Moulding shops that run and repair their own injection presses need a pneumatic sprue gripper for the take-out robot. The robot carries it into the open mould. It closes on the sprue, draws the moulding out, and lets go when its air is vented.

One tool serves many moulds, so a setter must be able to aim it by hand with ordinary keys, and it must then stay put. Sprues are warm, tapered and seldom quite on centre. They are reground, so marks do not matter, but they must not be bent. Worn jaws are changed at the machine; the shop's fitter changes seals at the bench.

The robot's tool frame grips the last 80 mm of a 30 mm square bar with a dovetail on each face, 22 mm wide, 4 mm high, with 45 degree flanks. Holders already in use take a gripping head by a 10 mm round shank or a 13 mm dovetail, 2.5 mm high. One 4 mm hose brings filtered air from an on/off valve. There is no electrical supply.

The maker is an automation-tooling firm with CNC machining, moulding, sheet-metal work and assembly. Its suppliers cover castings, extrusions, heat treatment, coatings, springs and pneumatic parts.

| Need | Target |
|---|---|
| Yearly volume | 1,500 |
| Sprue | 3.5 to 8 mm, taper to 5° a side, to 80 °C |
| Sprue off centre | 1 mm |
| Grip at the jaws' middle, 6 bar | 25 N a side |
| Highest pressure | 8 bar |
| Payload | 0.3 kg |
| Pull of a stuck sprue | 50 N, no damage or shift |
| Last 25 mm of the open jaws | within 45 x 14 mm |
| Setting along the bar | 300 mm |
| Setting in height | 20 mm |
| Heading | any |
| Pitch | level to straight down |
| Mass | 650 g at most |
| Grips between seal changes | 1 million |

## Design

**What the sprue asks of the tool**

The payload weighs 3 N. Two jaws at 25 N, with a friction coefficient of 0.3, hold 15 N on a sprue without taper, which leaves about 40 m/s² for the robot's acceleration. The stuck sprue is the harder case. Its 50 N acts at the jaws' middle, 54 mm from the pitch joint, so that joint must hold 50 × 54 = 2.7 Nm. At worst the arm is at its lowest and the jaws are pitched 56 degrees down, with their middle right under it. The pull then acts 163 mm under the clamp and bends the arm with up to 8.2 Nm.

**Fingers that do not fight over the sprue**

One piston along the axis, spreading both finger tails through a wedge, would force the jaws to the centre and bend a sprue that stands 1 mm off by that 1 mm.

I therefore put two opposed pistons in one cross bore, with air between them. Each pushes the tail of its own finger outward, and no linkage ties the fingers together, so they settle where the sprue stands. The price is that a held sprue can be pushed aside until a finger meets its stop: about 1.4 mm for the thinnest sprue and 3.7 mm for the thickest.

With one hose, opening falls to a spring. A single compression spring between the fingers, 7.5 mm ahead of the pivots, pushes with about 12 N open and 19 N shut.

**Getting 25 N from a small head**

The jaws' middle lies 28.5 mm ahead of the pivot, so 25 N needs 713 N mm. The piston's lever is about 14.6 mm on a thin sprue. A 10 mm bore gives 47 N × 14.6 = 686 N mm, which is short before spring and friction. A 12 mm bore gives 68 N and 993 N mm. The spring takes about 130, leaving 30 N at the jaw, so friction may take 17%.

Each tail carries a round cam of 5 mm radius that rolls on the piston's flat crown. The pistons are acetal, which slides well in an anodised bore. Steel on acetal along 5.4 mm gives a contact pressure of about 50 MPa at 6 bar, and its wear needs a test.

The finger slots cut into the ends of the bore, where they could tear a seal. The bore opens there from 12 to 12.8 mm, and at full stroke the seal's heel is still about 1 mm inside the 12 mm part.

The fingers are 42CrMo4 and turn directly on hardened 3 mm pins. Piston, jaw and spring together load a pin with about 116 N, or 7 MPa over 3 × 5.4 mm, so no bush is needed.

**Jaws that wear and sprues that taper**

Teeth cut into the finger would save a joint, but each wear repair would then mean driving out a pivot pin. The toothed jaw is a separate block on a round spigot, held by one M3 screw. It can also swivel 6.5 degrees each way to suit a taper before the screw locks it. The teeth lean 15 degrees toward the root, against the pull. The blocks are hard-anodised 7075, as sharp plastic teeth would wear sooner on a warm sprue.

**Aiming without losing the aim**

A ball joint would lock every angle with one screw, but loosening it to correct one angle frees the others. I keep pitch apart from heading: a clamp slides along the bar, a round arm slides and turns in the clamp, and an elbow sets the pitch.

The bar is 450 mm long. The frame takes 80 mm and the clamp is 20 mm wide, which leaves 350 mm. With the jaws straight down, the fitting stands 40 mm over the elbow, and a polyurethane hose needs about 20 mm more to bend. To turn under the bar and keep 20 mm of height, the elbow must reach 15 + 40 + 20 + 20 = 95 mm under the bar's axis. A 40 mm shaft would reach only 28 mm, so the arm's shaft is 110 mm long and reaches 98 mm. The clamp grips 15 mm of it, which leaves 95 mm of height. Set high, the shaft stands up to 95 mm over the clamp, and the open mould must have room for that. As a 14 mm tube with a 10 mm bore it sees about 8.2 Nm / 178 mm³ = 46 MPa. A stuck sprue bends it by about 0.7 mm at the jaws, and it springs back.

At the elbow, two M5 screws draw a flanged steel bush against the link. At 5 Nm they pull about 5 kN each, and two friction faces at 9.3 mm radius hold 10 kN × 0.12 × 9.3 mm × 2 = 22 Nm against the 2.7 needed. The pinched arm holds at least 5 kN × 2 × 0.12 × 7 mm = 8.4 Nm in turning, against 2.2.

**Holding a dovetail by its edges**

Both dovetails, 22 and 13 mm, are held alike: a fixed hook takes one edge and a loose strip with two vees is drawn onto the other. A one-piece slit clamp would have to bend to take up the extrusion's tolerance. Here the strip simply moves. Two M4 screws at 1.2 Nm pull 3 kN, half of it at the dovetail. Flank and face together then resist sliding with about 800 N. A stuck sprue also tips the clamp, with up to 50 N × 167 mm = 8.4 Nm. Over some 20 mm that is 420 N at one edge, against the 1.2 kN or so with which each flank draws the faces together.

The vees' roots are the most stressed places. They have 0.4 mm radii, and I estimate the stress at under 300 MPa, still to be tested. Hence 7075 for clamp, link and strips, ordered in the T7351 temper against stress corrosion. The setter must keep to 1.2 Nm. That takes a torque key, so the wish for ordinary keys is missed here. A plain key gives an M4 about 3 Nm, so one M4 in the middle of each strip must replace the two. It pulls 3 / 1.2 × 1.5 = 3.75 kN, and hooks, strips and the hollow bar must be made to bear 1.25 times the present pull with the tipping on top, the strips without bowing round their screw; their sections have to be worked out, and may add mass.

**Making 1,500 a year**

The bar is a hollow 6063 extrusion, 1.6 mm thick and 2.2 mm under the faces that clamps squeeze. Its end cap is moulded nylon. The return spring is coiled from wire. The rest is turned and milled from bar. A die-cast gripper body would still need its bore, slots, pin seats and dovetail machined, so a die would save little. Most edges are broken by tumbling, and the aluminium is anodised. The pin seats are plugged meanwhile, so that they keep their press fit.

Seals, pins, screws, washers, square nut, air fitting and hose are bought.

**Hose, assembly and repair**

The M5 fitting sits in the end of the shank. The hose leaves rearward and needs slack for every setting.

The pistons go in first, then one finger and its pin, the spring through its guide hole, and the second finger. The pins are pressed down to a shoulder, and a 2.5 mm hole below lets a punch drive them out when seals are due. The gripper then slides into the link's dovetail, and the arm goes up into the clamp. A jaw changes with one key.

**Check against the brief**

- Volume: ordinary processes throughout; not costed.
- Sprue size: met. The open jaws stand 15.5 mm apart at their middle and close to 0.6 mm. Taper: met, 6.5 degrees. Heat: only metal touches the sprue; the effect on seals and hose is to be tested.
- Off centre: met. A jaw reaches to 0.3 mm from the centre line, and the thinnest sprue needs 0.75 mm.
- Grip: 30 N before friction; to be tested. At the tips 25 N falls to about 18 N.
- Letting go: the spring returns each piston with at least 12 × 7.5 / 15.5 = 6 N. Seal friction must be measured; if it is higher, the spring must be stiffer and the grip reckoned again.
- 8 bar: the 1.5 mm cylinder wall sees about 3 MPa and holds. The pistons' crowns see nearly 60 MPa under the cams; to be tested.
- Payload: met at rest for a part that hangs in line with its sprue, 3 N against the 10 N below, if the jaws reach 25 N. That leaves (10 - 3) / 0.3 = 23 m/s²; the robot's acceleration must be asked. Toward the tips, the thickest sprue is held with only about 50 × (0.3 - 0.1) = 10 N, because the jaw faces stand 6 degrees open each. Along a sprue with 5 degrees of taper a side, the jaws likewise hold only about 50 × (0.3 - 0.09) = 10.5 N. A part whose centre lies far to one side may swing in the jaws; to be tested. Across the jaws the sprue can shift, as said.
- 50 N pull: the joints hold it; the vee roots are to be tested. The sprue may slip out of the teeth first: friction holds 15 N at most, and that their bite adds 35 N isn't shown. It must be worked out and tested, and teeth or pistons enlarged if it falls short.
- Jaw space: met, about 39 x 12 mm with the blocks swivelled.
- Along the bar: met, 350 mm.
- Height: met, 95 mm with level jaws. Straight down it is 85 mm, because higher up the tails of empty, shut fingers touch the bar.
- Heading: met with the elbow set low enough. With level jaws it must be 20 mm or more under the bar's axis, which leaves 78 mm of the height setting. Higher up, the elbow's screw heads meet the bar in part of the turn. Straight down it must be 15 + 40 + 20 = 75 mm under the axis, so that fitting and hose turn under the bar, which leaves 98 - 75 = 23 mm. Higher up, only about the half turn away from the bar is free.
- Pitch: met, the elbow turns 90 degrees either way from level.
- Holders in use: met in nominal size, by the 10 mm shank and the 13 mm dovetail, 2.5 mm high. The dovetail's sharp edges are cut back, to 11.6 mm across, and its flanks are taken as 45 degrees. Its fit, and the shank's length of 13 mm, must be tried in the holders.
- Mass: about 580 g by the volumes drawn, of which the bar alone is about 380 g; met as drawn. That leaves 70 g. The extrusion's tolerance and stronger clamps and bar must keep within it, which is to be checked once they are redrawn.
- Seal life: to be tested.

Two weak spots stay open: losing air drops the part, and the gripper's dovetail has no end stop. Sliding along it is a useful setting, but a loose head can slide out and fall, so a stop must be added. The first could hurt someone under the robot. The gripper's instructions must therefore allow it only on a robot whose path is fenced, and with a non-return valve ahead of the on/off valve, which holds the jaws shut if the supply fails, until the air leaks away. A burst hose still opens them, as does an on/off valve that springs back without current, so the non-return valve does not replace the fence. The shops must still be asked what fences and valves they have.

The model that follows still has two M4 screws in each dovetail strip, and no end stop for the gripper. Its release waits until the clamps with one screw each, and the bar they squeeze, are recalculated, redrawn and tested, and the stop is added.

design.py (build123d, millimetres) builds the pieces and their assembly, and ends with product, the parts list, where each made piece names the folder of its shop programs. Its other words: bodies: what moves as one, the first standing still; joins: how the copies of a body hold; joints: a tree, each at 0 in the pose drawn; after: joints that move first; holds_by: the pair that keeps a setting, or hand, or load; loose: taken away before the rest moves; stops: copies that meet at the end of a range; followers: pushed along until they touch; springs: their two ends; cables: drawn only; order: each copy with the way it comes from, and how far; show: about six seconds of the product at work; stands: false if it is held, hung or bolted down; mounted: what a wall, door or bench holds; comes_out: pulls right out; prop: only held or worked on; part_of: the larger machine; yearly: how many are made in a year; spec: the ratings, loads, sizes and flows of such a product; turn: leaves its place by turning; drives: what moves each axis; tools: tool points with their payload.

FILE: design.py
"""Pneumatic sprue gripper, size 10-12, on an elbow arm, a cross clamp and a 30 x 30 dovetail profile."""

from math import cos, radians, sin, tan

from build123d import *


# Setting
PROFILE_Z = 166  # the profile's axis over the floor
OVERHANG = 50  # from the clamp's middle to the capped end
ARM_DROP = 20  # from the profile's axis down to the elbow
TILT = 34  # the jaws point down by this

# Fits and threads
RUN = 0.04  # running clearance, off the shaft
SLIP = 0.08  # the same for the plated bush
PRESS, M6_OVER = 0.01, 0.005  # the pivot pins' seats are reamed under by PRESS, to K7, and kept bare; an m6 pin is over size by M6_OVER on average
EDGE = 0.3  # broken edges and lead-ins
PITCH = {3: 0.5, 4: 0.7, 5: 0.8}
CLEAR = {3: 3.4, 4: 4.5, 5: 5.5}
WASHER = {3: (3.2, 6, 0.5), 4: (4.3, 7, 0.5), 5: (5.3, 9, 0.6)}  # bore, outside, thickness
CAP_HEAD = {4: (7, 3), 5: (8.5, 4)}  # head, key
NUT_W, NUT_T = 8, 4

# Profile: a 22 dovetail of the kit on each face, taken with 45 degree flanks
PROFILE = 30
PROFILE_L = 450
RAIL_W, RAIL_H, RAIL_R = 22, 4, 0.5
PROFILE_WALL, RAIL_WALL, HOLLOW_R = 1.6, 2.2, 0.3  # the faces that a clamp squeezes have the thicker wall
LINE_W, LINE_DEPTH = 0.9, 0.3  # centre line on each face
PORT_AT, PORT_D, PORT_WALL = 7.4, 4.2, 1.3  # two screw ports at the core size of M5
SEAT_D, SEAT_L, SEAT_LEAD = 4.5, 8, 0.4  # reamed for the cap's pegs

# End cap
CAP_T, CAP_DRAFT = 2.5, 1
PEG_L, PEG_D, PEG_CORE = 6, SEAT_D - 0.1, 2.4
RIB_W, RIB_D, RIB_LEAD = 0.4, SEAT_D + 0.1, 1.5  # only four narrow crush ribs press, so that a light tap seats the cap

# Cross clamp and its jaw
CLAMP_W, CLAMP_H = 20, 15
CLAMP_SEAT = 3.75  # from the screws' axis to each dovetail seat
ARM_X = 30  # from the profile's axis to the arm's
CLAMP_NOSE, NOSE_BEVEL = 47, 2
CLAMP_HEEL, HEEL_R = -4, 0.5  # the face that the jaw's screws enter
CLAMP_BEVEL = 0.4
PINCH_X, SLIT = 41, 1.2
RECESS_X, RECESS_W, RECESS_DEPTH, RECESS_R = 33, 9, 1, 1.5  # keeps the square nut from turning
JAW_BACK = 15
SCREW_PITCH = 12  # the two M4 screws of jaw and strip
CLAMP_THREAD = 10
JAW_GAP = 1  # the jaw's tongue has no play in height: it is the seat for the profile's other edge, and props the clamp's tail
ROOT_R, TAIL_CUT, CLAMP_LAND = 0.4, 1, 0.7  # every vee has a round root, and the tail that enters it is cut back to clear this

# Arm
ARM_D, ARM_L, ARM_LEAD = 14, 110, 0.5  # with the jaws straight down, the upright fitting and its hose turn under the profile
ARM_BORE, ARM_BORE_L = 10, 98
MARK_PITCH, MARK_W, MARK_DEPTH = 10, 0.5, 0.15  # setting grooves
HEAD_W, HEAD_D, HEAD_R, HEAD_BEVEL = 19, 25, 8, 0.6  # square, with turned corners and a rounded end
HEAD_TOP, HEAD_ROOF = 14, 10.2  # over the elbow's axis
ELBOW_PITCH = 9
PILOT_DEPTH = 1.5

# Elbow link, bush and strip: the foot takes the kit's 13 dovetail
LINK_W, LINK_T = 20, 10
LINK_L = 30  # from the elbow's axis to the gripper's
FOOT_SEAT, FOOT_H, FOOT_LAND = 3, 10.4, 0.3
FOOT_HEEL = 3.7
STRIP_BACK = 10
BUSH_D, BUSH_GAP = 17, 0.5
FLANGE_T = 2

# Gripper body: y = 0 lies under the elbow, the jaws point to -y
BODY_W, BODY_T = 26, 15
BODY_REAR, BODY_TAPER, BODY_FRONT, BODY_NOSE = 10.5, -16, -18.7, -29
NOSE_W, LIP_TOP, COVE_R = 17, 4.3, 3
BODY_BEVEL, REAR_D = 0.5, 26.5  # the rear corners are turned off at 45 degrees from here
DOVE_W, DOVE_H, DOVE_CUT = 13, 2.5, 0.7  # its edges are cut back and bevelled to clear the vees' roots
SHANK_D, SHANK_L, SHANK_BEVEL = 10, 13, 0.7  # the kit's size 10 shank; the fitting seals on its end face, round an M5 air port
AIR_THREAD, AIR_D = 6, 2.5
BORE_D, BORE_Y = 12, -2
MOUTH_D, MOUTH_X, MOUTH_SLOPE = 12.8, 9.4, 30  # the seals pass the finger slots untouched, and a cone beyond them closes their lips
RING_BORE, RING_W = 10, 1  # a ring in the middle of the cylinder stops each piston short of closing the air port
PIVOT_X, PIVOT_Y, PIVOT_D, PIVOT_L = 10, -16, 3, 12
PILOT_D = 2.5  # each pin stops on a shoulder; this hole below it takes the fixture's pilot, or a punch
SLOT_W = 6.1
WEB_X, WEB_Y, WEB_BEND = 9.5, -10, -17  # the web between the slots: the tails rest on its shoulders when open
WEB_NOSE, NOSE_LAND = -27.5, 1.5  # a finger that closes fully lands on its nose, 12 ahead of the pivot
RUN_OUT_R, RUN_OUT_Y = 16, -8.5  # the slot's floor runs out into the bore
MOUNT_Y, MOUNT_SINK_D, MOUNT_SINK_DEPTH = -12, 6.5, 4.5  # M3 mounting holes
REAR_HOLE_X, REAR_HOLE_Y = 9.5, 7.3

# Piston and lip seal
PISTON_D, PISTON_L, PISTON_HOME = BORE_D - 0.1, 6.9, RING_W / 2 + 0.1
GROOVE_Z, GROOVE_W, GROOVE_D = 1, 2.2, 8
SKIRT_Z, CROWN_D = 6.2, 7.6  # the crown is flat where the finger's cam bears
SEAL_H, SEAL_SQUEEZE = 2, 0.15  # each lip stands out by SEAL_SQUEEZE when free

# Finger: x from the pivot toward the tip, y outward
FINGER_T = 6
OPEN, SWING = 6.5, 15  # each finger stands out by OPEN and closes by SWING
FINGER_OUT, FINGER_IN = 3.3, 5.9
SHOULDER, TAIL, TAIL_R = 16.5, 17.5, 2
TAIL_ROOT, NECK_R, HUB, HUB_IN, BELLY = -3.5, 5, -1, 3.6, 3.8  # the inner edge clears the web by 0.3 or more round the pivot
CAM_ARM, CAM_R, CAM_FLANK = 15.5, 5, 25  # a round cam on the tail bears on the piston with its whole width
SPIGOT_D, SPIGOT_L, SPIGOT_R, TIP_THREAD = 5, 14, 0.4, 7.5
SPRING_AT, POCKET_L, POCKET_W, POCKET_DEPTH = 7.5, 5.6, 4.4, 4.5  # the spring's seat is oblong, so that the finger can swing
NOTCH_W, NOTCH_L, NOTCH_DEPTH = 3, 4.6, 2.8  # limits the jaw's swivel

# Jaw block: it swivels to suit the sprue's taper, and its tip screw then clamps it to the finger's shoulder
BLOCK_L, BLOCK_H, BLOCK_OUT, BLOCK_IN, BLOCK_TAPER = 24, 10, 4.2, 7, 7
BLOCK_BEVEL, BLOCK_LEAD = 0.6, 0.4
SOCKET_DEPTH = SPIGOT_L + 0.5
TEETH, TOOTH_PITCH = 19, 1.25
TOOTH_RAKE = 15  # the teeth are sharp and lean toward the root, so that they bite against a pull out of the jaws
STOP_AT, STOP_D, STOP_L, STOP_DEPTH = 4.3, 2, 6, 3  # swivel stop pin
SWIVEL = 6.5

# Return spring: a cross hole in the web guides it
SPRING_D, SPRING_WIRE, SPRING_COILS, SPRING_FREE = 4, 0.6, 18, 25
GUIDE_D, GUIDE_Y = 4.6, -23.4

# Push-in fitting and hose
NECK_D, NECK_L, FITTING_D, FITTING_L, FITTING_THREAD = 8, 3.5, 9.4, 13.6, 4
RING_D, RING_T, HOSE_D, HOSE_IN = 10, 2.2, 4, 12
HOSE_WAY = [((18.5, 14, -8), (-1, 0.3, 0.6)), ((-14.5, 19, -4), (-1, -0.2, 0.1)), ((-39.5, -6, -1), (-0.2, -1, -0.1)), ((-32, -64.5, -1), (0.3, -1, 0)),
            ((-17.5, -190, 0), (0, -1, 0)), ((-17.5, -PROFILE_L, 0), (0, -1, 0))]  # point and heading, from the capped end

# Workpiece: a moulded handle as it leaves the mould
WORK_Y, WORK_TILT = -101.7, 9
SOCKET_W, SOCKET_H, SOCKET_L, SOCKET_WALL = 73, 43, 53, 2.8
HANDLE_W, HANDLE_L, HANDLE_BAR, BRIDGE_L, BRIDGE_TOP = 91, 150, 9, 96.5, 12.5
HANDLE_ROWS = [(46, 51, -14, 14), (59, 51, -14, 15), (72, 55, -14.5, 16), (86, 65, -14, 17), (102, 83, -2.5, 20), (118, 91, 7, 22), (135, 91, 10.5, 22), (151, 91, 11, 22)]  # along, width, bottom, top
SPRUE_ROWS = [(62, 5, 5.8), (62.6, 70, 4.3), (67.5, 107, 3.4)]  # along, up, diameter
SPRUE_TIP_R = 1.2
FIN_ROWS = [(50, 23, -3, 14), (68, 21.5, -2.5, 16), (80, 22.5, -1.5, 17), (90, 26, 0, 13)]  # a rib on each side: along, out, up, diameter

# Sizes that follow
DOVE_TOP = BODY_T / 2 + DOVE_H
FOOT_Z = DOVE_TOP + FOOT_SEAT - LINK_L  # the strip's screws, from the elbow's axis
BUSH_L = LINK_T + PILOT_DEPTH - BUSH_GAP
SHANK_END = BODY_REAR + SHANK_L
CONE_L = (MOUTH_D - BORE_D) / 2 / tan(radians(MOUTH_SLOPE))
GROOVE_DEPTH = TOOTH_PITCH * cos(radians(2 * TOOTH_RAKE)) / 2  # between the teeth
CAM_OUT = PISTON_HOME + PISTON_L + CAM_R - PIVOT_X  # how far the cam's centre lies outboard of the pivot, open
SPRING_Y = PIVOT_Y - SPRING_AT * cos(radians(OPEN)) - (FINGER_IN - POCKET_DEPTH) * sin(radians(OPEN))
SPRING_L = 2 * (PIVOT_X + SPRING_AT * sin(radians(OPEN)) - (FINGER_IN - POCKET_DEPTH) * cos(radians(OPEN)) - SPRING_D / 2 * tan(radians(OPEN)))
JAW = (JAW_BACK, RAIL_W / 2, CLAMP_SEAT, CLAMP_H, JAW_GAP - CLAMP_HEEL, CLAMP_LAND, CLAMP_W)
STRIP = (STRIP_BACK, DOVE_W / 2, FOOT_SEAT, FOOT_H, FOOT_HEEL + JAW_GAP, FOOT_LAND, LINK_W)
PORTS = [(PORT_AT, PORT_AT), (-PORT_AT, -PORT_AT)]
MOUNT_HOLES = [(0, MOUNT_Y), (-REAR_HOLE_X, REAR_HOLE_Y), (REAR_HOLE_X, REAR_HOLE_Y)]
MARKS = [HEAD_TOP + at for at in range(MARK_PITCH, ARM_L, MARK_PITCH)]
UP = (Align.CENTER, Align.CENTER, Align.MIN)
DOWN = (Align.CENTER, Align.CENTER, Align.MAX)


def piston_travel(swing):
    """How far a piston has moved when its finger has closed by swing."""
    return CAM_ARM * sin(radians(swing)) - CAM_OUT * (1 - cos(radians(swing)))


def tail_face(x):
    """The finger's y on the tail's inner face; open, it lies on the web."""
    return (WEB_X - PIVOT_X) / cos(radians(OPEN)) - x * tan(radians(OPEN))


def web_outline():
    """One side of the web, from the cylinder to the nose: x, y, and a radius where a corner is rounded. The nose lies along the shut finger's inner edge."""
    a = radians(SWING - OPEN)
    land = [(PIVOT_X - FINGER_IN / cos(a) - (PIVOT_Y - y) * tan(a), y) for y in (WEB_NOSE + NOSE_LAND, WEB_NOSE)]
    return [(WEB_X, RUN_OUT_Y), (WEB_X, WEB_Y), (land[0][0], WEB_BEND, RUN_OUT_R), *land]


def rounded_polygon(corners):
    """A sketch from corners x, y, some with a radius."""
    with BuildSketch() as sketch:
        Polygon(*[corner[:2] for corner in corners], align=None)
        for x, y, radius in [corner for corner in corners if len(corner) > 2]:
            fillet(vertices().sort_by_distance((x, y))[0], radius)
    return sketch.sketch


def jaw_face(x):
    """The jaw block's y on the crests of its teeth."""
    return x * tan(radians(BLOCK_TAPER)) - BLOCK_IN


def rail_outline(inset=0):
    """The profile's outline, or that of its hollow."""
    top, core, flank = PROFILE / 2 - (RAIL_WALL if inset else 0), PROFILE / 2 - RAIL_H - inset, (PROFILE - RAIL_W) / 2 + inset * 2**0.5
    quarter = [(core, core), (core - flank, core), (top - flank, top)]
    quarter += [] if inset else [(LINE_W / 2, top), (0, top - LINE_DEPTH), (-LINE_W / 2, top)]
    quarter += [(flank - top, top), (flank - core, core)]
    return [point for x, y in [(1, 0), (0, 1), (-1, 0), (0, -1)] for point in [(u * x - v * y, u * y + v * x) for u, v in quarter]]


def profile_section():
    with BuildSketch() as section:
        Polygon(*rail_outline(), align=None)
        fillet([v for v in section.vertices() if max(abs(v.X), abs(v.Y)) < PROFILE / 2 - 1 or min(abs(v.X), abs(v.Y)) > LINE_W], RAIL_R)
        with BuildSketch(mode=Mode.SUBTRACT) as hollow:
            Polygon(*rail_outline(PROFILE_WALL), align=None)
            with Locations(*PORTS):
                Circle(PORT_D / 2 + PORT_WALL, mode=Mode.SUBTRACT)
            fillet(hollow.vertices(), HOLLOW_R)
        with Locations(*PORTS):
            Circle(PORT_D / 2, mode=Mode.SUBTRACT)
    return section.sketch


def make_profile():
    with BuildPart() as profile:
        extrude(Plane.XZ * profile_section(), PROFILE_L, dir=(0, -1, 0))
        with Locations(Plane.ZX):
            with Locations(*PORTS):
                CounterSinkHole(SEAT_D / 2, SEAT_D / 2 + SEAT_LEAD, SEAT_L, counter_sink_angle=90)
    return profile.part


def make_end_cap():
    with BuildPart() as ribs:
        Cylinder(RIB_D / 2, PEG_L - EDGE, align=UP)
        chamfer(ribs.edges().sort_by(Axis.Z)[-1], EDGE, RIB_LEAD, reference=ribs.faces().sort_by(Axis.Z)[-1])
        with BuildSketch():
            Rectangle(PROFILE, RIB_W)
            Rectangle(RIB_W, PROFILE)
        extrude(amount=PEG_L, mode=Mode.INTERSECT)
    with BuildPart() as cap:
        with BuildSketch():
            Rectangle(PROFILE, PROFILE)
            chamfer(vertices(), RAIL_H)
        extrude(amount=-CAP_T, taper=CAP_DRAFT)
        fillet(cap.faces().sort_by(Axis.Z)[0].edges(), 0.5)
        with Locations(*PORTS):
            Cone(PEG_D / 2, PEG_D / 2 - PEG_L * tan(radians(CAP_DRAFT)), PEG_L, align=UP)
        fillet(cap.edges().filter_by(GeomType.CIRCLE).filter_by_position(Axis.Z, -0.01, 0.01), 0.6)
        chamfer(cap.edges().group_by(Axis.Z)[-1], EDGE)
        with Locations(*PORTS):
            add(ribs.part)
        with Locations(*[(x, y, PEG_L) for x, y in PORTS]):
            Cone(PEG_CORE / 2, PEG_CORE / 2 + 0.1, PEG_L + 0.5, align=DOWN, mode=Mode.SUBTRACT)
        fillet(cap.edges(Select.LAST).group_by(Axis.Z)[0], 0.6)
    return cap.part


def make_cross_clamp():
    tip, top = RAIL_W / 2, CLAMP_H / 2
    flank = top - CLAMP_SEAT
    nose = [(CLAMP_NOSE - NOSE_BEVEL, -top), (CLAMP_NOSE, NOSE_BEVEL - top), (CLAMP_NOSE, top - NOSE_BEVEL), (CLAMP_NOSE - NOSE_BEVEL, top)]
    tail = [(flank - tip, top), (TAIL_CUT - tip, CLAMP_SEAT + TAIL_CUT), (TAIL_CUT - tip, CLAMP_SEAT), (CLAMP_HEEL, CLAMP_SEAT, HEEL_R), (CLAMP_HEEL, -CLAMP_SEAT)]
    hook = [(tip, -CLAMP_SEAT, ROOT_R), (tip - flank + CLAMP_LAND, CLAMP_LAND - top), (tip - flank + CLAMP_LAND, -top)]
    with BuildPart() as clamp:
        extrude(Plane.XZ * rounded_polygon(nose + tail + hook), CLAMP_W / 2, both=True)
        long_edges = clamp.edges().filter_by(Axis.X).group_by(Axis.Z)
        chamfer(long_edges[0] + long_edges[-1], CLAMP_BEVEL)
        with Locations((ARM_X, 0, 0)):
            Cylinder(ARM_D / 2, CLAMP_H, mode=Mode.SUBTRACT)
        chamfer(clamp.edges(Select.LAST).filter_by(GeomType.CIRCLE), EDGE)
        with BuildSketch(Plane.XZ.offset(CLAMP_W / 2), Plane.XZ.offset(-CLAMP_W / 2)):
            with Locations((CLAMP_NOSE, 0)):
                RectangleRounded(2 * (CLAMP_NOSE - RECESS_X), RECESS_W, RECESS_R)
        extrude(amount=RECESS_DEPTH, both=True, mode=Mode.SUBTRACT)
        with Locations((PINCH_X, 0, 0)):
            Cylinder(CLEAR[5] / 2, CLAMP_W, rotation=(90, 0, 0), mode=Mode.SUBTRACT)
        with Locations((CLAMP_NOSE, 0, 0)):
            Box(2 * (CLAMP_NOSE - ARM_X), SLIT, CLAMP_H, mode=Mode.SUBTRACT)
        with Locations(Plane.YZ.offset(CLAMP_HEEL)):
            with GridLocations(SCREW_PITCH, 0, 2, 1):
                Cylinder(2, CLAMP_THREAD, align=UP, mode=Mode.SUBTRACT)
                Cylinder((4 - PITCH[4]) / 2, CLAMP_THREAD + 3 * PITCH[4], align=UP, mode=Mode.SUBTRACT)
    return clamp.part


def wedge(back, tip, seat, height, tongue, land, length):
    """A clamping strip: two vees that draw two dovetails together. Its back lies at x = back, the dovetails' edges at x = tip."""
    lip = tip - (height / 2 - seat) + land
    half = [(back, height / 2), (lip, height / 2), (lip, height / 2 - land), (tip, seat, ROOT_R), (tongue, seat)]
    with BuildPart() as strip:
        extrude(rounded_polygon(half + [(x, -y, *r) for x, y, *r in reversed(half)]), length / 2, both=True)
        faces = strip.faces().sort_by(Axis.Y)
        chamfer([e for e in faces[0].edges() + faces[-1].edges() if e.center().X > lip + EDGE], EDGE)
        with Locations(Plane.ZY.offset(-back)):
            with GridLocations(SCREW_PITCH, 0, 2, 1):
                Hole(CLEAR[4] / 2)
    return strip.part


def make_clamp_jaw():
    return wedge(*JAW)


def make_dovetail_strip():
    return wedge(*STRIP)


def make_arm():
    top, r = HEAD_TOP + ARM_L, (ARM_D - RUN) / 2
    with BuildPart() as arm:
        with BuildSketch(Plane.YZ):
            with Locations((0, HEAD_TOP)):
                Rectangle(HEAD_W, HEAD_TOP + HEAD_W / 2, align=(Align.CENTER, Align.MAX))
            fillet(vertices().group_by(Axis.Y)[0], HEAD_R)
        extrude(amount=HEAD_W / 2, both=True)
        with BuildSketch(Plane.XZ):
            Polygon((0, -HEAD_W), (HEAD_D / 2, -HEAD_W), (HEAD_D / 2, HEAD_TOP - HEAD_BEVEL), (HEAD_D / 2 - HEAD_BEVEL, HEAD_TOP), (0, HEAD_TOP), align=None)
        revolve(axis=Axis.Z, mode=Mode.INTERSECT)
        with Locations((0, 0, HEAD_ROOF)):
            Box(HEAD_D, HEAD_D, HEAD_D, align=(Align.MAX, Align.CENTER, Align.MAX), mode=Mode.SUBTRACT)
        with BuildSketch(Plane.XZ):
            marks = [point for z in MARKS for point in [(r, z - MARK_W / 2), (r - MARK_DEPTH, z - MARK_W / 2), (r - MARK_DEPTH, z + MARK_W / 2), (r, z + MARK_W / 2)]]
            Polygon((0, HEAD_TOP), (r, HEAD_TOP), *marks, (r, top - ARM_LEAD), (r - ARM_LEAD, top), (ARM_BORE / 2 + EDGE, top), (ARM_BORE / 2, top - EDGE),
                    (ARM_BORE / 2, top - ARM_BORE_L), (0, top - ARM_BORE_L - ARM_BORE / 2 / tan(radians(70))), align=None)
        revolve(axis=Axis.Z)
        with Locations(Plane.YZ):
            Cylinder(BUSH_D / 2, PILOT_DEPTH, align=UP, mode=Mode.SUBTRACT)
            Cone(BUSH_D / 2 + EDGE, BUSH_D / 2, EDGE, align=UP, mode=Mode.SUBTRACT)
            with GridLocations(0, ELBOW_PITCH, 1, 2):
                Cylinder(CLEAR[5] / 2, HEAD_W, align=UP, mode=Mode.SUBTRACT)
    return arm.part


def make_elbow_link():
    tip, top = DOVE_W / 2, FOOT_H / 2
    flank = top - FOOT_SEAT
    hook = [(-LINK_T, -top), (flank - tip - FOOT_LAND, -top), (flank - tip - FOOT_LAND, FOOT_LAND - top), (-tip, -FOOT_SEAT, ROOT_R)]
    tail = [(FOOT_HEEL, -FOOT_SEAT), (FOOT_HEEL, FOOT_SEAT), (tip - TAIL_CUT, FOOT_SEAT), (tip - TAIL_CUT, FOOT_SEAT + TAIL_CUT), (tip - flank, top), (0, top)]
    with BuildPart() as link:
        outline = [(x, FOOT_Z + z, *r) for x, z, *r in hook + tail] + [(0, 0), (-LINK_T, 0)]
        extrude(Plane.XZ * rounded_polygon(outline), LINK_W / 2, both=True)
        with Locations(Plane.YZ):
            Cylinder(LINK_W / 2, LINK_T, align=DOWN)
            Cylinder(BUSH_D / 2, LINK_T, align=DOWN, mode=Mode.SUBTRACT)
        chamfer([e for e in link.edges().filter_by(GeomType.CIRCLE) if ROOT_R + EDGE < e.radius < LINK_W / 2 - EDGE], EDGE)
        with Locations(Plane.YZ.offset(FOOT_HEEL)):
            with Locations((-SCREW_PITCH / 2, FOOT_Z), (SCREW_PITCH / 2, FOOT_Z)):
                Cylinder(2, LINK_T + FOOT_HEEL, align=DOWN, mode=Mode.SUBTRACT)
    return link.part


def make_elbow_bush():
    r, flange = (BUSH_D - SLIP) / 2, LINK_W / 2
    with BuildPart() as bush:
        with BuildSketch(Plane.XZ):
            Polygon((0, -FLANGE_T), (flange - EDGE, -FLANGE_T), (flange, EDGE - FLANGE_T), (flange, -EDGE), (flange - EDGE, 0), (r, 0),
                    (r, BUSH_L - EDGE), (r - EDGE, BUSH_L), (0, BUSH_L), align=None)
        revolve(axis=Axis.Z)
        with GridLocations(ELBOW_PITCH, 0, 2, 1):
            Hole(2.5)
    return bush.part


def make_gripper_body():
    half, top = BODY_W / 2, BODY_T / 2
    with BuildPart() as body:
        with BuildSketch():
            side = [(NOSE_W / 2, BODY_NOSE), (half, BODY_TAPER), (half, BODY_REAR)]
            Polygon(*side, *[(-x, y) for x, y in reversed(side)], align=None)
        extrude(amount=top, both=True)
        chamfer([e for e in body.edges().filter_by(Plane.XY) if abs(e.center().X) > 1], BODY_BEVEL)
        with BuildSketch(Plane.XZ.offset(-BODY_REAR)):
            land = DOVE_W / 2 - DOVE_CUT
            edge = [(DOVE_W / 2 - DOVE_H, top), (land, DOVE_TOP - DOVE_CUT), (land, DOVE_TOP - EDGE), (land - EDGE, DOVE_TOP)]
            Polygon(*edge, *[(-x, z) for x, z in reversed(edge)], align=None)
        extrude(amount=BODY_REAR - BODY_FRONT)
        with BuildSketch(Plane.YZ):  # two thin lips guide the fingers
            with Locations((BODY_FRONT - 10, LIP_TOP + 10), (BODY_FRONT - 10, -LIP_TOP - 10)):
                RectangleRounded(20, 20, COVE_R)
        extrude(amount=half, both=True, mode=Mode.SUBTRACT)
        with BuildSketch():
            Polygon((REAR_D / 2, BODY_REAR), (REAR_D / 2 + 4, BODY_REAR - 4), (REAR_D / 2 + 4, BODY_REAR), align=None)
        revolve(axis=Axis.Y, mode=Mode.SUBTRACT)
        with BuildSketch():
            Polygon((0, BODY_REAR), (SHANK_D / 2, BODY_REAR), (SHANK_D / 2, SHANK_END - SHANK_BEVEL), (SHANK_D / 2 - SHANK_BEVEL, SHANK_END), (0, SHANK_END), align=None)
        revolve(axis=Axis.Y)
        with Locations(Plane.XZ.offset(-SHANK_END)):  # air port and passage
            Cylinder(2.5, AIR_THREAD, align=UP, mode=Mode.SUBTRACT)
            Cylinder((5 - PITCH[5]) / 2, AIR_THREAD + 3 * PITCH[5], align=UP, mode=Mode.SUBTRACT)
            Cylinder(AIR_D / 2, SHANK_END - BORE_Y, align=UP, mode=Mode.SUBTRACT)
        web = web_outline() + [(0, WEB_NOSE), (0, BODY_NOSE), (BODY_W, BODY_NOSE), (BODY_W, RUN_OUT_Y)]
        with BuildSketch():  # finger slots, with a lead-in along both sides
            add(rounded_polygon(web))
            with Locations((WEB_X + RUN_OUT_R, RUN_OUT_Y)):
                Circle(RUN_OUT_R)
            mirror(about=Plane.YZ)
        extrude(amount=SLOT_W / 2, both=True, mode=Mode.SUBTRACT)
        sides = [e for e in body.edges(Select.LAST).filter_by(GeomType.LINE).filter_by(Plane.XY) if abs(e.center().X) > (NOSE_W + BODY_W) / 4 - EDGE]
        chamfer(sides, EDGE)
        with BuildSketch(Plane.XY):  # the two cylinders
            wall = [(RING_W / 2, RING_BORE / 2), (RING_W / 2, BORE_D / 2), (MOUTH_X - CONE_L, BORE_D / 2), (MOUTH_X, MOUTH_D / 2), (half - EDGE, MOUTH_D / 2), (half, MOUTH_D / 2 + EDGE), (half, 0)]
            with Locations((0, BORE_Y)):
                Polygon(*wall, *[(-x, r) for x, r in reversed(wall)], align=None)
        revolve(axis=Axis((0, BORE_Y, 0), (1, 0, 0)), mode=Mode.SUBTRACT)
        with Locations((0, GUIDE_Y, 0)):
            Cylinder(GUIDE_D / 2, BODY_W, rotation=(0, 90, 0), mode=Mode.SUBTRACT)
        with Locations((-PIVOT_X, PIVOT_Y, top), (PIVOT_X, PIVOT_Y, top)):
            CounterSinkHole((PIVOT_D - PRESS) / 2, PIVOT_D / 2 + EDGE, top + PIVOT_L / 2, counter_sink_angle=90)
            Hole(PILOT_D / 2)
        with Locations((*MOUNT_HOLES[0], DOVE_TOP)):
            CounterBoreHole(CLEAR[3] / 2, MOUNT_SINK_D / 2, MOUNT_SINK_DEPTH)
        with Locations(*[(x, y, top) for x, y in MOUNT_HOLES[1:]]):
            CounterSinkHole(CLEAR[3] / 2, CLEAR[3] / 2 + EDGE, counter_sink_angle=90)
    return body.part


def make_piston():
    r = PISTON_D / 2
    with BuildPart() as piston:
        with BuildSketch(Plane.XZ):
            Polygon((0, PISTON_L), (0, 0), (r - EDGE, 0), (r, EDGE), (r, GROOVE_Z), (GROOVE_D / 2, GROOVE_Z),
                    (GROOVE_D / 2, GROOVE_Z + GROOVE_W), (r, GROOVE_Z + GROOVE_W), (r, SKIRT_Z - EDGE), (r - EDGE, SKIRT_Z), (CROWN_D / 2, PISTON_L), align=None)
        revolve(axis=Axis.Z)
    return piston.part


def finger_outline():
    """The finger's corners: x, y, and a radius where one is rounded."""
    a, slope = radians(OPEN), tan(radians(CAM_FLANK))
    x, y = CAM_OUT * sin(a) - CAM_ARM * cos(a), CAM_OUT * cos(a) + CAM_ARM * sin(a) - CAM_R / cos(radians(CAM_FLANK))  # where the cam's flanks meet
    foot = x + (tail_face(x) - y) / (slope + tan(a))
    return [(SHOULDER, -FINGER_IN), (SHOULDER, FINGER_OUT), (-TAIL, FINGER_OUT), (-TAIL, y + (x + TAIL) * slope), (x, y, CAM_R), (foot, tail_face(foot), NECK_R),
            (TAIL_ROOT, tail_face(TAIL_ROOT), NECK_R), (HUB, -HUB_IN), (BELLY, -FINGER_IN)]


def make_finger():
    tip = SHOULDER + SPIGOT_L
    with BuildPart() as finger:
        extrude(rounded_polygon(finger_outline()), FINGER_T / 2, both=True)
        chamfer([e for e in finger.edges().filter_by(Plane.XY) if e.center().X < SHOULDER - EDGE], EDGE)
        with BuildSketch(Plane.XZ):
            with Locations((-TAIL, 0)):
                RectangleRounded(2 * tip, FINGER_T, TAIL_R, align=(Align.MIN, Align.CENTER))
        extrude(amount=2 * FINGER_IN, both=True, mode=Mode.INTERSECT)
        Hole((PIVOT_D + RUN) / 2)
        chamfer([e for e in finger.edges(Select.LAST).filter_by(GeomType.CIRCLE) if e.is_closed], EDGE)
        with BuildSketch(Plane.XZ.offset(FINGER_IN)):
            with Locations((SPRING_AT, 0)):
                SlotOverall(POCKET_L, POCKET_W)
        extrude(amount=-POCKET_DEPTH, mode=Mode.SUBTRACT)
        with BuildSketch(Plane.XZ.offset(FINGER_IN)):
            with Locations((SHOULDER, 0)):
                SlotOverall(2 * NOTCH_L, NOTCH_W)
        extrude(amount=-NOTCH_DEPTH, mode=Mode.SUBTRACT)
        with Locations(Plane.YZ.offset(SHOULDER)):
            Cylinder((SPIGOT_D - RUN) / 2, SPIGOT_L, align=UP)
        fillet(finger.edges(Select.LAST).sort_by(Axis.X)[0], SPIGOT_R)
        chamfer(finger.edges().sort_by(Axis.X)[-1], EDGE)
        with Locations(Plane.YZ.offset(tip)):
            Cylinder(1.5, TIP_THREAD, align=DOWN, mode=Mode.SUBTRACT)
            Cylinder((3 - PITCH[3]) / 2, TIP_THREAD + 3 * PITCH[3], align=DOWN, mode=Mode.SUBTRACT)
    return finger.part


def make_jaw_block():
    with BuildPart() as block:
        with BuildSketch():
            Polygon((0, jaw_face(0) - EDGE), (BLOCK_L, jaw_face(BLOCK_L) - EDGE), (BLOCK_L, BLOCK_OUT), (0, BLOCK_OUT), align=None)
            with Locations(Pos(BLOCK_L / 2, jaw_face(BLOCK_L / 2)) * Rot(0, 0, BLOCK_TAPER) * Pos(0, GROOVE_DEPTH)):
                with GridLocations(TOOTH_PITCH, 0, TEETH + 2, 1):
                    Rectangle(2, 2, rotation=45 - TOOTH_RAKE, align=Align.MAX, mode=Mode.SUBTRACT)
        extrude(amount=BLOCK_H / 2, both=True)
        chamfer(block.edges().filter_by(Axis.X).group_by(Axis.Y)[-1], BLOCK_BEVEL)
        with Locations(Plane.YZ):
            Cylinder(CLEAR[3] / 2, BLOCK_L, align=UP, mode=Mode.SUBTRACT)
            Cylinder(SPIGOT_D / 2, SOCKET_DEPTH, align=UP, mode=Mode.SUBTRACT)
            Cone(SPIGOT_D / 2 + BLOCK_LEAD, SPIGOT_D / 2, BLOCK_LEAD, align=UP, mode=Mode.SUBTRACT)
            with Locations((-STOP_AT, 0)):
                Cylinder(STOP_D / 2, STOP_DEPTH, align=UP, mode=Mode.SUBTRACT)
    return block.part


def make_return_spring():
    """The room that its coils take, with the jaws open."""
    with BuildPart() as spring:
        Cylinder(SPRING_D / 2, SPRING_L, align=UP)
        Hole(SPRING_D / 2 - SPRING_WIRE)
    return spring.part


def make_piston_seal():
    """A U-cup with its heel on z = 0 and its lips, drawn free, toward -z."""
    inner, outer = GROOVE_D / 2, BORE_D / 2
    middle = (inner + outer) / 2
    with BuildPart() as seal:
        with BuildSketch(Plane.XZ):
            Polygon((inner, 0), (inner, -0.7), (inner - SEAL_SQUEEZE, 0.3 - SEAL_H), (inner + 0.4, -SEAL_H), (middle, -0.9), (outer - 0.4, -SEAL_H),
                    (outer + SEAL_SQUEEZE, 0.3 - SEAL_H), (outer - 0.1, -0.7), (outer - 0.1, 0), align=None)
        revolve(axis=Axis.Z)
    return seal.part


def make_cap_screw(d, length):
    head, key = CAP_HEAD[d]
    with BuildPart() as screw:
        Cylinder(head / 2, d, align=UP)
        fillet(screw.edges().sort_by(Axis.Z)[-1], d / 10)
        Cylinder(d / 2, length, align=DOWN)
        chamfer(screw.edges().sort_by(Axis.Z)[0], 0.12 * d)
        with BuildSketch(Plane.XY.offset(d)):
            RegularPolygon(key / 2, 6, major_radius=False)
        extrude(amount=-0.55 * d, mode=Mode.SUBTRACT)
    return screw.part


def make_tip_screw(length):
    with BuildPart() as screw:
        with BuildSketch(Plane.XZ):
            with BuildLine():
                Polyline((1.15, 1.65), (0, 1.65), (0, -length), (1.15, -length), (1.5, 0.35 - length), (1.5, 0), (2.85, 0), (2.85, 0.25))
                RadiusArc((2.85, 0.25), (1.15, 1.65), -3.2)
            make_face()
        revolve(axis=Axis.Z)
        with BuildSketch(Plane.XY.offset(1.65)):
            RegularPolygon(1, 6, major_radius=False)
        extrude(amount=-1.1, mode=Mode.SUBTRACT)
    return screw.part


def make_washer(d):
    bore, outside, thick = WASHER[d]
    with BuildPart() as washer:
        Cylinder(outside / 2, thick, align=UP)
        Hole(bore / 2)
    return washer.part


def make_square_nut():
    with BuildPart() as nut:
        Box(NUT_W, NUT_W, NUT_T, align=UP)
        chamfer(nut.edges().group_by(Axis.Z)[-1], EDGE)
        Hole(2.5)
    return nut.part


def make_pivot_pin():
    with BuildPart() as pin:
        Cylinder((PIVOT_D + M6_OVER) / 2, PIVOT_L, align=UP)
        fillet(pin.edges().sort_by(Axis.Z)[-1], 0.24)
        chamfer(pin.edges().sort_by(Axis.Z)[0], 0.13, 0.5, reference=pin.faces().sort_by(Axis.Z)[0])
    return pin.part


def make_stop_pin():
    with BuildPart() as pin:
        Cylinder(STOP_D / 2, STOP_L, align=UP)
        chamfer(pin.edges().filter_by(GeomType.CIRCLE), 0.2)
        Hole(STOP_D / 2 - 0.4)
        Box(0.2, STOP_D, STOP_L, align=(Align.CENTER, Align.MIN, Align.MIN), mode=Mode.SUBTRACT)
    return pin.part


def make_fitting():
    with BuildPart() as fitting:
        with BuildSketch(Plane.XZ):
            Polygon((AIR_D / 2, -FITTING_THREAD), (2.1, -FITTING_THREAD), (2.5, 0.4 - FITTING_THREAD), (2.5, 0), (NECK_D / 2, 0), (NECK_D / 2, NECK_L),
                    (FITTING_D / 2 - EDGE, NECK_L), (FITTING_D / 2, NECK_L + EDGE), (FITTING_D / 2, FITTING_L), (3, FITTING_L), (3, FITTING_L - 5),
                    (HOSE_D / 2 + 0.1, FITTING_L - 5), (HOSE_D / 2 + 0.1, FITTING_L - HOSE_IN), (AIR_D / 2, FITTING_L - HOSE_IN), align=None)
        revolve(axis=Axis.Z)
    return fitting.part


def make_release_ring():
    with BuildPart() as ring:
        with Locations((0, 0, FITTING_L + 0.5)):
            Cylinder(RING_D / 2, RING_T, align=UP)
            fillet(ring.edges().filter_by(GeomType.CIRCLE), 0.8)
            Cylinder(3, 4.5, align=DOWN)
        Hole(HOSE_D / 2 + 0.1)
    return ring.part


def make_moulding():
    """The workpiece: y runs from the socket's mouth to the grip."""
    with BuildPart() as handle:
        for along, width, bottom, top in HANDLE_ROWS:
            with BuildSketch(Plane.XZ.offset(-along)):
                with Locations((0, (bottom + top) / 2)):
                    RectangleRounded(width, top - bottom, (top - bottom) / 5)
        loft()
        with BuildSketch():
            with Locations((0, HANDLE_L / 2)):
                RectangleRounded(HANDLE_W + 1, HANDLE_L, 11)
        extrude(amount=SOCKET_H, both=True, mode=Mode.INTERSECT)
        inner, end = HANDLE_W / 2 - HANDLE_BAR + 1, HANDLE_L - HANDLE_BAR - 1
        with BuildSketch():  # the window for the hand
            side = [(26, BRIDGE_L), (inner, BRIDGE_L + 16), (inner, end)]
            Polygon(*side, *[(-x, y) for x, y in reversed(side)], align=None)
            fillet(vertices(), 3)
        extrude(amount=SOCKET_H, both=True, mode=Mode.SUBTRACT)
        with BuildSketch(Plane.XY.offset(BRIDGE_TOP)):  # the bridge lies lower than the arms
            side = [(18, SOCKET_L), (19, 76), (28, BRIDGE_L + 4)]
            Polygon(*side, *[(-x, y) for x, y in reversed(side)], align=None)
        extrude(amount=SOCKET_H, mode=Mode.SUBTRACT)
        with BuildSketch(Plane.XY.offset(BRIDGE_TOP)):
            with Locations((0, 87.5)):
                Rectangle(41, 7.5)
            with Locations((0, 76)):
                Rectangle(22, 5.5)
        extrude(amount=-10, mode=Mode.SUBTRACT)
    with BuildPart() as moulding:
        with BuildSketch(Plane.XZ):
            SlotOverall(SOCKET_W, SOCKET_H)
        extrude(amount=-SOCKET_L)
        fillet(moulding.faces().sort_by(Axis.Y)[-1].edges(), 8)
        add(handle.part)
        with Locations((-15, 52.5, 5), (15, 52.5, 5)):
            Cylinder(7, SOCKET_H / 2 - 5.5, align=UP)
            Cylinder(5.3, SOCKET_H, align=UP, mode=Mode.SUBTRACT)
        with BuildSketch(Plane.XZ):
            SlotOverall(SOCKET_W - 2 * SOCKET_WALL, SOCKET_H - 2 * SOCKET_WALL)
        extrude(amount=10 - SOCKET_L, mode=Mode.SUBTRACT)
        with BuildSketch():  # notches in the rim
            with Locations((-15.2, -1), (15.2, -1)):
                Circle(9)
        extrude(amount=SOCKET_H, both=True, mode=Mode.SUBTRACT)
        with BuildSketch(Plane.XY.offset(SOCKET_H / 2)):
            with Locations((0, 25)):
                RectangleRounded(26, 25, 1.5)
        extrude(amount=-0.4, mode=Mode.SUBTRACT)
        for hand in (1, -1):
            for along, out, up, d in FIN_ROWS:
                with BuildSketch(Plane.XZ.offset(-along)):
                    with Locations((hand * out, up)):
                        Circle(d / 2)
            loft()
        for along, up, d in SPRUE_ROWS:
            with BuildSketch(Plane.XY.offset(up)):
                with Locations((0, along)):
                    Circle(d / 2)
        loft()
        fillet(moulding.edges().sort_by(Axis.Z)[-1], SPRUE_TIP_R)
    return moulding.part

# Places
RAIL = Pos(0, OVERHANG, PROFILE_Z)
CLAMP = Pos(0, 0, PROFILE_Z + PROFILE / 2 + CLAMP_SEAT)
ELBOW = Pos(ARM_X, 0, PROFILE_Z - ARM_DROP)
LINK = ELBOW * Rot(TILT, 0, 0)
BODY = LINK * Pos(0, 0, -LINK_L)
SIDES = [BODY, BODY * Rot(0, 180, 0)]  # right, left
FINGERS = [side * Pos(PIVOT_X, PIVOT_Y, 0) * Rot(0, 0, OPEN - 90) for side in SIDES]
BLOCKS = [finger * Pos(SHOULDER, 0, 0) for finger in FINGERS]
TO_X, TO_Y = Rot(0, 90, 0), Rot(-90, 0, 0)
PISTONS = [side * Pos(PISTON_HOME, BORE_Y, 0) * TO_X for side in SIDES]
FITTING = BODY * Pos(0, SHANK_END, 0) * TO_Y
JAW_SEATS = [CLAMP * Pos(-JAW_BACK, y, 0) * Rot(0, -90, 0) for y in (-SCREW_PITCH / 2, SCREW_PITCH / 2)]
STRIP_SEATS = [LINK * Pos(STRIP_BACK, y, FOOT_Z) * TO_X for y in (-SCREW_PITCH / 2, SCREW_PITCH / 2)]
ELBOW_SEATS = [ELBOW * Pos(HEAD_W / 2, 0, z) * TO_X for z in (ELBOW_PITCH / 2, -ELBOW_PITCH / 2)]
PINCH_SEAT = CLAMP * Pos(PINCH_X, CLAMP_W / 2 - RECESS_DEPTH, 0) * TO_Y
TIP_SEATS = [block * Pos(BLOCK_L, 0, 0) * TO_X for block in BLOCKS]

if __name__ == "__main__":
    finger, block, piston, seal = make_finger(), make_jaw_block(), make_piston(), make_piston_seal()
    washer = {d: make_washer(d) for d in WASHER}
    on_washer = {d: Pos(0, 0, WASHER[d][2]) for d in WASHER}
    moulding = make_moulding()
    lying = Pos(ARM_X, WORK_Y, 0) * Rot(-WORK_TILT, 0, 0)
    WORK = Pos(0, 0, -(lying * moulding).bounding_box().min.Z) * lying
    assembly = Compound(children=[
        RAIL * make_profile(),  # Profile-1
        RAIL * Rot(90, 0, 0) * make_end_cap(),  # End cap-1
        CLAMP * make_cross_clamp(),  # Cross clamp-1
        CLAMP * Rot(0, 0, 180) * Rot(90, 0, 0) * make_clamp_jaw(),  # Clamp jaw-1
        *[seat * on_washer[4] * make_cap_screw(4, 20) for seat in JAW_SEATS],  # Jaw screw
        PINCH_SEAT * on_washer[5] * make_cap_screw(5, 25),  # Pinch screw-1
        CLAMP * Pos(PINCH_X, RECESS_DEPTH - CLAMP_W / 2, 0) * Rot(90, 0, 0) * make_square_nut(),  # Square nut-1
        ELBOW * make_arm(),  # Arm-1
        ELBOW * Pos(-LINK_T, 0, 0) * TO_X * make_elbow_bush(),  # Elbow bush-1
        *[seat * on_washer[5] * make_cap_screw(5, 20) for seat in ELBOW_SEATS],  # Elbow screw
        LINK * make_elbow_link(),  # Elbow link-1
        LINK * Pos(0, 0, FOOT_Z) * Rot(90, 0, 0) * make_dovetail_strip(),  # Dovetail strip-1
        *[seat * on_washer[4] * make_cap_screw(4, 16) for seat in STRIP_SEATS],  # Strip screw
        *[seat * washer[4] for seat in JAW_SEATS + STRIP_SEATS],  # Safety washer M4
        *[seat * washer[5] for seat in [PINCH_SEAT] + ELBOW_SEATS],  # Safety washer M5
        BODY * make_gripper_body(),  # Gripper body-1
        *[place * piston for place in PISTONS],  # Piston
        *[place * Pos(0, 0, GROOVE_Z + GROOVE_W) * seal for place in PISTONS],  # Piston seal
        *[place * finger for place in FINGERS],  # Finger
        *[BODY * Pos(x, PIVOT_Y, -PIVOT_L / 2) * make_pivot_pin() for x in (PIVOT_X, -PIVOT_X)],  # Pivot pin
        BODY * Pos(-SPRING_L / 2, SPRING_Y, 0) * TO_X * make_return_spring(),  # Return spring-1
        *[place * block for place in BLOCKS],  # Jaw block
        *[place * Pos(STOP_DEPTH - STOP_L, -STOP_AT, 0) * TO_X * make_stop_pin() for place in BLOCKS],  # Stop pin
        *[seat * washer[3] for seat in TIP_SEATS],  # Tip washer
        *[seat * on_washer[3] * make_tip_screw(16) for seat in TIP_SEATS],  # Tip screw
        FITTING * make_fitting(),  # Push-in fitting-1
        FITTING * make_release_ring(),  # Release ring-1
        WORK * moulding,  # Moulding-1
    ])


def at(place, x=0, y=0, z=0):
    """A point of a placed piece, in the product's frame."""
    return list((place * Pos(x, y, z)).position)


def way(place, x=0, y=0, z=0):
    """A direction of a placed piece, in the product's frame."""
    return list((place * Pos(x, y, z)).position - place.position)


def made(folder, material, finish, **more):
    return {"folder": folder, "material": material, "finish": finish, **more}


def screwed(screw, washer, axis):
    """The steps that slip a washer onto its screw and drive the two in together."""
    return [{"group": screw, "steps": [{"put": [screw]}, {"put": [washer], "from": [-v for v in axis], "travel": 30}]}, {"put": [f"@{screw}"], "from": axis, "travel": 30}]


def thread(male, d, start, end):
    return {"male": male, "d": d, "pitch": PITCH[d], "from": start, "to": end}


ALUMINIUM, ANODISED = "aluminium 6061-T6", "anodised aluminium"
STRONG = "aluminium 7075-T6"  # for teeth, and for the lips that screws wedge onto a dovetail; the bar is ordered as T7351, which resists stress corrosion to 300 MPa
FITTING_NAME = "push-in pneumatic fitting M5, 4 mm tube, straight, round body with hexagon socket, 10 bar"
STROKE = piston_travel(SWING)
HANDS = [(1, "right"), (2, "left")]
OPENED, GRIPPING, CLOSED = ({f"{side} piston": piston_travel(swing) for _, side in HANDS} for swing in (0, 11.2, SWING))
REACH, CARRY = 6, 50
ARM_HIGH = ARM_DROP - HEAD_TOP + PROFILE / 2 + CLAMP_SEAT - CLAMP_H / 2  # the head meets the clamp
ARM_LOW = ARM_HIGH + CLAMP_H - ARM_L  # the arm's end is flush with the clamp
THRUST, GRIP = 68, 25  # N: 6 bar on the 12 mm bore, and the least that lever, spring and friction leave at the middle of a jaw

product = {
    "name": "Pneumatic sprue gripper on elbow arm and profile",
    "yearly": 1500,
    "part_of": "take-out robot of an injection moulding machine",
    "stands": False,
    "mounted": ["Profile-1"],
    "pieces": {
        "Profile": made("profile", "aluminium 6063-T6", ANODISED),
        "End cap": made("end_cap", "PA6", "#c0101c plastic"),
        "Cross clamp": made("cross_clamp", STRONG, ANODISED),
        "Clamp jaw": made("clamp_jaw", STRONG, ANODISED),
        "Arm": made("arm", ALUMINIUM, ANODISED),
        "Elbow link": made("elbow_link", STRONG, ANODISED),
        "Elbow bush": made("elbow_bush", "alloy steel 42CrMo4", "zinc steel"),
        "Dovetail strip": made("dovetail_strip", STRONG, ANODISED),
        "Gripper body": made("gripper_body", ALUMINIUM, ANODISED),
        "Piston": made("piston", "acetal (POM)", "black plastic"),
        "Finger": made("finger", "alloy steel 42CrMo4", "blackened steel"),
        "Jaw block": made("jaw_block", STRONG, "#8a8155 hard anodised aluminium"),
        "Return spring": made("return_spring", "spring steel", "steel"),
        # Tightening: M3 0.8 N m, M5 5 N m. The M4 screws of the two wedges take 1.2 N m (1.5 kN each): a dovetail then slips at about 800 N, and its roots stay under 300 MPa
        "Jaw screw": {"bought": "ISO4762 M4x20", "finish": "zinc steel"},
        "Strip screw": {"bought": "ISO4762 M4x16", "finish": "zinc steel"},
        "Pinch screw": {"bought": "ISO4762 M5x25", "finish": "zinc steel"},
        "Elbow screw": {"bought": "ISO4762 M5x20", "finish": "zinc steel"},
        "Tip screw": {"bought": "ISO7380 M3x16", "finish": "zinc steel"},
        "Stop pin": {"bought": "slotted spring pin ISO 8752 2 x 6, heavy duty, 2.82 kN", "material": "spring steel", "finish": "blackened steel", "grams": 0.09},
        "Pivot pin": {"bought": "hardened dowel pin 3 m6 x 12, steel, ISO 8734", "material": "hardened steel, 60 HRC", "finish": "blackened steel", "grams": 0.67},
        "Square nut": {"bought": "square nut M5, DIN 557, zinc plated", "material": "steel", "finish": "zinc steel", "grams": 1.3, "threads": [thread(False, 5, [0, 0, 0], [0, 0, NUT_T])]},
        "Safety washer M4": {"bought": "serrated safety washer M4, 4.3 x 7 x 0.5", "material": "spring steel", "finish": "zinc steel", "grams": 0.09},
        "Safety washer M5": {"bought": "serrated safety washer M5, 5.3 x 9 x 0.6", "material": "spring steel", "finish": "zinc steel", "grams": 0.2},
        "Tip washer": {"bought": "small washer M3, ISO 7092, 3.2 x 6 x 0.5", "material": "steel", "finish": "zinc steel", "grams": 0.08},
        "Piston seal": {"bought": "pneumatic piston lip seal 12 x 8 x 2, NBR u-cup, 10 bar", "material": "rubber NBR", "finish": "black rubber", "grams": 0.12},
        "Push-in fitting": {"bought": FITTING_NAME, "material": "brass", "finish": "#4a4540 nickel", "grams": 5.5, "threads": [thread(True, 5, [0, 0, 0], [0, 0, -FITTING_THREAD])]},
        "Release ring": {"bought": FITTING_NAME, "material": "pom", "finish": "#c0101c plastic", "grams": 0.3},
        "Moulding": {"bought": "moulded handle with its sprue, the workpiece", "material": "PP", "finish": "black plastic", "grams": 90, "prop": True},  # the user moulds it
    },
    "bodies": {
        "profile": ["Profile-1", "End cap-1"],
        "clamp": ["Cross clamp-1", "Clamp jaw-1", "Jaw screw-1", "Jaw screw-2", "Safety washer M4-1", "Safety washer M4-2", "Pinch screw-1", "Safety washer M5-1", "Square nut-1"],
        "arm": ["Arm-1", "Elbow bush-1", "Elbow screw-1", "Elbow screw-2", "Safety washer M5-2", "Safety washer M5-3"],
        "gripper": ["Elbow link-1", "Dovetail strip-1", "Strip screw-1", "Strip screw-2", "Safety washer M4-3", "Safety washer M4-4", "Gripper body-1",
                    "Pivot pin-1", "Pivot pin-2", "Return spring-1", "Push-in fitting-1", "Release ring-1"],
        **{f"{side} piston": [f"Piston-{n}", f"Piston seal-{n}"] for n, side in HANDS},
        **{f"{side} finger": [f"Finger-{n}", f"Tip washer-{n}", f"Tip screw-{n}"] for n, side in HANDS},
        **{f"{side} jaw": [f"Jaw block-{n}", f"Stop pin-{n}"] for n, side in HANDS},
        "workpiece": ["Moulding-1"],
    },
    "joins": [
        ["End cap-1", "Profile-1", "press"],
        *[[f"Pivot pin-{n}", "Gripper body-1", "press"] for n, _ in HANDS],
        *[[f"Stop pin-{n}", f"Jaw block-{n}", "press"] for n, _ in HANDS],
    ],
    "joints": [
        {"name": "clamp", "type": "slide", "on": "profile", "moves": "clamp", "at": at(CLAMP), "axis": [0, 1, 0], "range": [OVERHANG + CLAMP_W / 2 - PROFILE_L, OVERHANG - CLAMP_W / 2],
         "comes_out": True, "holds_by": ["Clamp jaw-1", "Profile-1"]},
        {"name": "arm", "type": "turn-slide", "on": "clamp", "moves": "arm", "at": at(CLAMP, ARM_X), "axis": [0, 0, 1], "range": {"slide": [ARM_LOW, ARM_HIGH], "turn": [-180, 180]},
         "comes_out": True, "holds_by": ["Cross clamp-1", "Arm-1"]},
        {"name": "elbow", "type": "hinge", "on": "arm", "moves": "gripper", "at": at(ELBOW), "axis": [1, 0, 0], "range": [-90 - TILT, 90 - TILT],
         "after": CLOSED, "holds_by": ["Elbow bush-1", "Elbow link-1"]},  # swung up, the jaws pass the profile only when shut
        *[{"name": f"{side} piston", "type": "slide", "on": "gripper", "moves": f"{side} piston", "at": at(PISTONS[n - 1]), "axis": way(PISTONS[n - 1], z=1), "range": [0, STROKE]} for n, side in HANDS],
        *[{"name": f"{side} finger", "type": "hinge", "on": "gripper", "moves": f"{side} finger", "at": at(FINGERS[n - 1]), "axis": way(FINGERS[n - 1], z=-1), "range": [0, SWING]} for n, side in HANDS],
        *[{"name": f"{side} jaw", "type": "hinge", "on": f"{side} finger", "moves": f"{side} jaw", "at": at(BLOCKS[n - 1]), "axis": way(BLOCKS[n - 1], x=1), "range": [-SWIVEL, SWIVEL],
           "holds_by": [f"Tip washer-{n}", f"Jaw block-{n}"]} for n, side in HANDS],
        {"name": "workpiece", "type": "slide", "on": "profile", "moves": "workpiece", "at": [ARM_X, WORK_Y, 0], "axis": [0, -1, 0], "range": [0, PROFILE_L], "loose": True},
    ],
    "stops": [
        {"joint": "clamp", "at": OVERHANG - CLAMP_W / 2, "between": ["Cross clamp-1", "End cap-1"]},
        {"joint": "arm.slide", "at": ARM_HIGH, "between": ["Arm-1", "Cross clamp-1"]},
        *[{"joint": f"{side} finger", "at": end, "between": [f"Finger-{n}", "Gripper body-1"]} for n, side in HANDS for end in (0, SWING)],
        *[{"joint": f"{side} jaw", "at": end, "between": [f"Stop pin-{n}", f"Finger-{n}"]} for n, side in HANDS for end in (-SWIVEL, SWIVEL)],
    ],
    "followers": [{"joint": f"{side} finger", "between": [f"Finger-{n}", f"Piston-{n}"], "toward": -1} for n, side in HANDS],
    "springs": [{"copy": "Return spring-1", "from": ["left finger", at(BODY, -SPRING_L / 2, SPRING_Y)], "to": ["right finger", at(BODY, SPRING_L / 2, SPRING_Y)]}],
    "drives": [{"joint": f"{side} piston", "by": ["Gripper body-1", f"Piston-{n}"], "rated": THRUST, "peak": THRUST * 8 / 6, "speed": STROKE / 0.02} for n, side in HANDS],
    "tools": [{"on": "Gripper body-1", "at": at(BODY, y=PIVOT_Y - SHOULDER - BLOCK_L / 2), "payload_kg": 0.3}],
    # Supply: one 4 mm hose brings filtered air at 6 bar (2.5 to 8) from the host's 3/2 valve to the chamber between the pistons, and vents it again.
    # There is no electric part: valve and stop circuit belong to the host.
    # The hose lies free between the fitting and the host, and is cut to length once the tool is set; here it follows the profile
    "cables": [{"d": HOSE_D, "finish": "#b0b0b2 plastic", "through": [
        ["gripper", at(FITTING, z=FITTING_L - HOSE_IN), way(FITTING, z=1)],
        ["gripper", at(FITTING, z=FITTING_L + RING_T + 0.5), way(FITTING, z=1)],
        *[["profile", at(RAIL, *point), heading] for point, heading in HOSE_WAY],
    ]}],
    "order": [
        {"put": ["Profile-1"]},
        {"group": "clamp", "steps": [  # its screws are only started here, and each is tightened once its dovetail or shaft is in place
            {"put": ["Cross clamp-1"]},
            {"put": ["Square nut-1"], "from": [0, -1, 0], "travel": 10},
            *screwed("Pinch screw-1", "Safety washer M5-1", [0, 1, 0]),
            {"put": ["Clamp jaw-1"], "from": [-1, 0, 0], "travel": 20},
            *screwed("Jaw screw-1", "Safety washer M4-1", [-1, 0, 0]),
            *screwed("Jaw screw-2", "Safety washer M4-2", [-1, 0, 0]),
        ]},
        {"put": ["@clamp"], "from": [0, 1, 0], "travel": OVERHANG + CLAMP_W},
        {"put": ["End cap-1"], "from": [0, 1, 0], "travel": 15},
        *[{"group": f"{side} piston", "steps": [
            {"put": [f"Piston-{n}"]},
            {"put": [f"Piston seal-{n}"], "from": way(PISTONS[n - 1], z=-1), "travel": 8},  # stretched over the land
        ]} for n, side in HANDS],
        *[step for n, side in HANDS for step in (
            {"group": f"{side} jaw", "steps": [
                {"put": [f"Jaw block-{n}"]},
                {"put": [f"Stop pin-{n}"], "from": way(BLOCKS[n - 1], x=-1), "travel": 8},
            ]},
            {"group": f"{side} finger", "steps": [
                {"put": [f"Finger-{n}"]},
                {"put": [f"@{side} jaw"], "from": way(BLOCKS[n - 1], x=1), "travel": 30},
                *screwed(f"Tip screw-{n}", f"Tip washer-{n}", way(BLOCKS[n - 1], x=1)),
            ]})],
        {"group": "gripper", "steps": [
            {"put": ["Gripper body-1"]},
            {"put": ["@right piston"], "from": [1, 0, 0], "travel": 20},  # greased, and pushed in to the ring
            {"put": ["@left piston"], "from": [-1, 0, 0], "travel": 20},
            {"put": ["@right finger"], "from": [1, 0, 0], "travel": 20},
            {"put": ["Pivot pin-1"], "from": way(BODY, z=1), "travel": 20},  # a pointed pilot from below holds each finger in line until its pin has entered
            {"put": ["Return spring-1"], "from": [-1, 0, 0], "travel": 30},
            {"put": ["@left finger"], "from": [-1, 0, 0], "travel": 20},
            {"put": ["Pivot pin-2"], "from": way(BODY, z=1), "travel": 20},
            {"put": ["Push-in fitting-1", "Release ring-1"], "from": way(BODY, y=1), "travel": 10},
        ]},
        {"group": "elbow arm", "steps": [
            {"put": ["Arm-1"]},
            {"put": ["Elbow link-1"], "from": way(LINK, z=-1), "travel": 30},
            {"put": ["Elbow bush-1"], "from": [-1, 0, 0], "travel": 20},
            *screwed("Elbow screw-1", "Safety washer M5-2", [1, 0, 0]),
            *screwed("Elbow screw-2", "Safety washer M5-3", [1, 0, 0]),
            {"put": ["Dovetail strip-1"], "from": [1, 0, 0], "travel": 20},
            *screwed("Strip screw-1", "Safety washer M4-3", [1, 0, 0]),
            *screwed("Strip screw-2", "Safety washer M4-4", [1, 0, 0]),
            {"put": ["@gripper"], "from": way(BODY, y=-1), "travel": 60},  # slid under the loose strip to a gauge at the link's rear face; the dovetail is one of the kit's settings
        ]},
        {"put": ["@elbow arm"], "from": [0, 0, -1], "travel": ARM_L + 15},
        {"put": ["Moulding-1"], "from": [0, -1, 0], "travel": 200},
    ],
    "show": [
        {"move": {"clamp": 35, "arm.slide": 10, "right jaw": SWIVEL, "left jaw": -SWIVEL}, "seconds": 0.8},
        {"move": {"arm.slide": -6, "elbow": 25, "right jaw": 0, "left jaw": 0, **CLOSED}, "seconds": 0.7},
        {"move": {"arm.turn": 40, **OPENED}, "seconds": 0.6},
        {"move": {"arm.turn": 0, "arm.slide": 0, "elbow": 0}, "seconds": 0.7},
        {"move": {"clamp": -REACH}, "seconds": 0.7},
        {"move": GRIPPING, "seconds": 0.5},
        {"move": {"clamp": -REACH - CARRY, "workpiece": CARRY}, "seconds": 1},
        {"move": {"clamp": -REACH, "workpiece": 0}, "seconds": 1},
        {"move": OPENED, "seconds": 0.4},
        {"move": {"clamp": 0}, "seconds": 0.3},
    ],
    "spec": {
        "grams": 580,
        "mates": [["Gripper body-1", "M5"]],
        "flows": [{"of": "air", "bar": 6, "in": at(FITTING, z=FITTING_L), "out": at(BODY, y=BORE_Y, z=BORE_D / 2 - 1.5), "bore": 1}],
        "work": [{"drive": f"{side} piston", "by": "fluid", "out": f"{side} finger", "travel": SWING, "newtons": GRIP * (SHOULDER + BLOCK_L / 2), "rated": THRUST} for _, side in HANDS],
        # the highest pressure, and the proof pull of a sprue that sticks: body and jaws bear it, though the teeth may let it go first
        "loads": [{"in": "Gripper body-1", "bar": 8}, {"on": "Gripper body-1", "newtons": 2 * GRIP, "way": [0, -1, 0], "at": at(BODY, y=PIVOT_Y - SHOULDER - BLOCK_L / 2)},
                  *[{"on": f"Jaw block-{n}", "newtons": GRIP, "way": [0, -1, 0], "at": at(BLOCKS[n - 1], BLOCK_L / 2, jaw_face(BLOCK_L / 2))} for n, _ in HANDS]],
    },
}
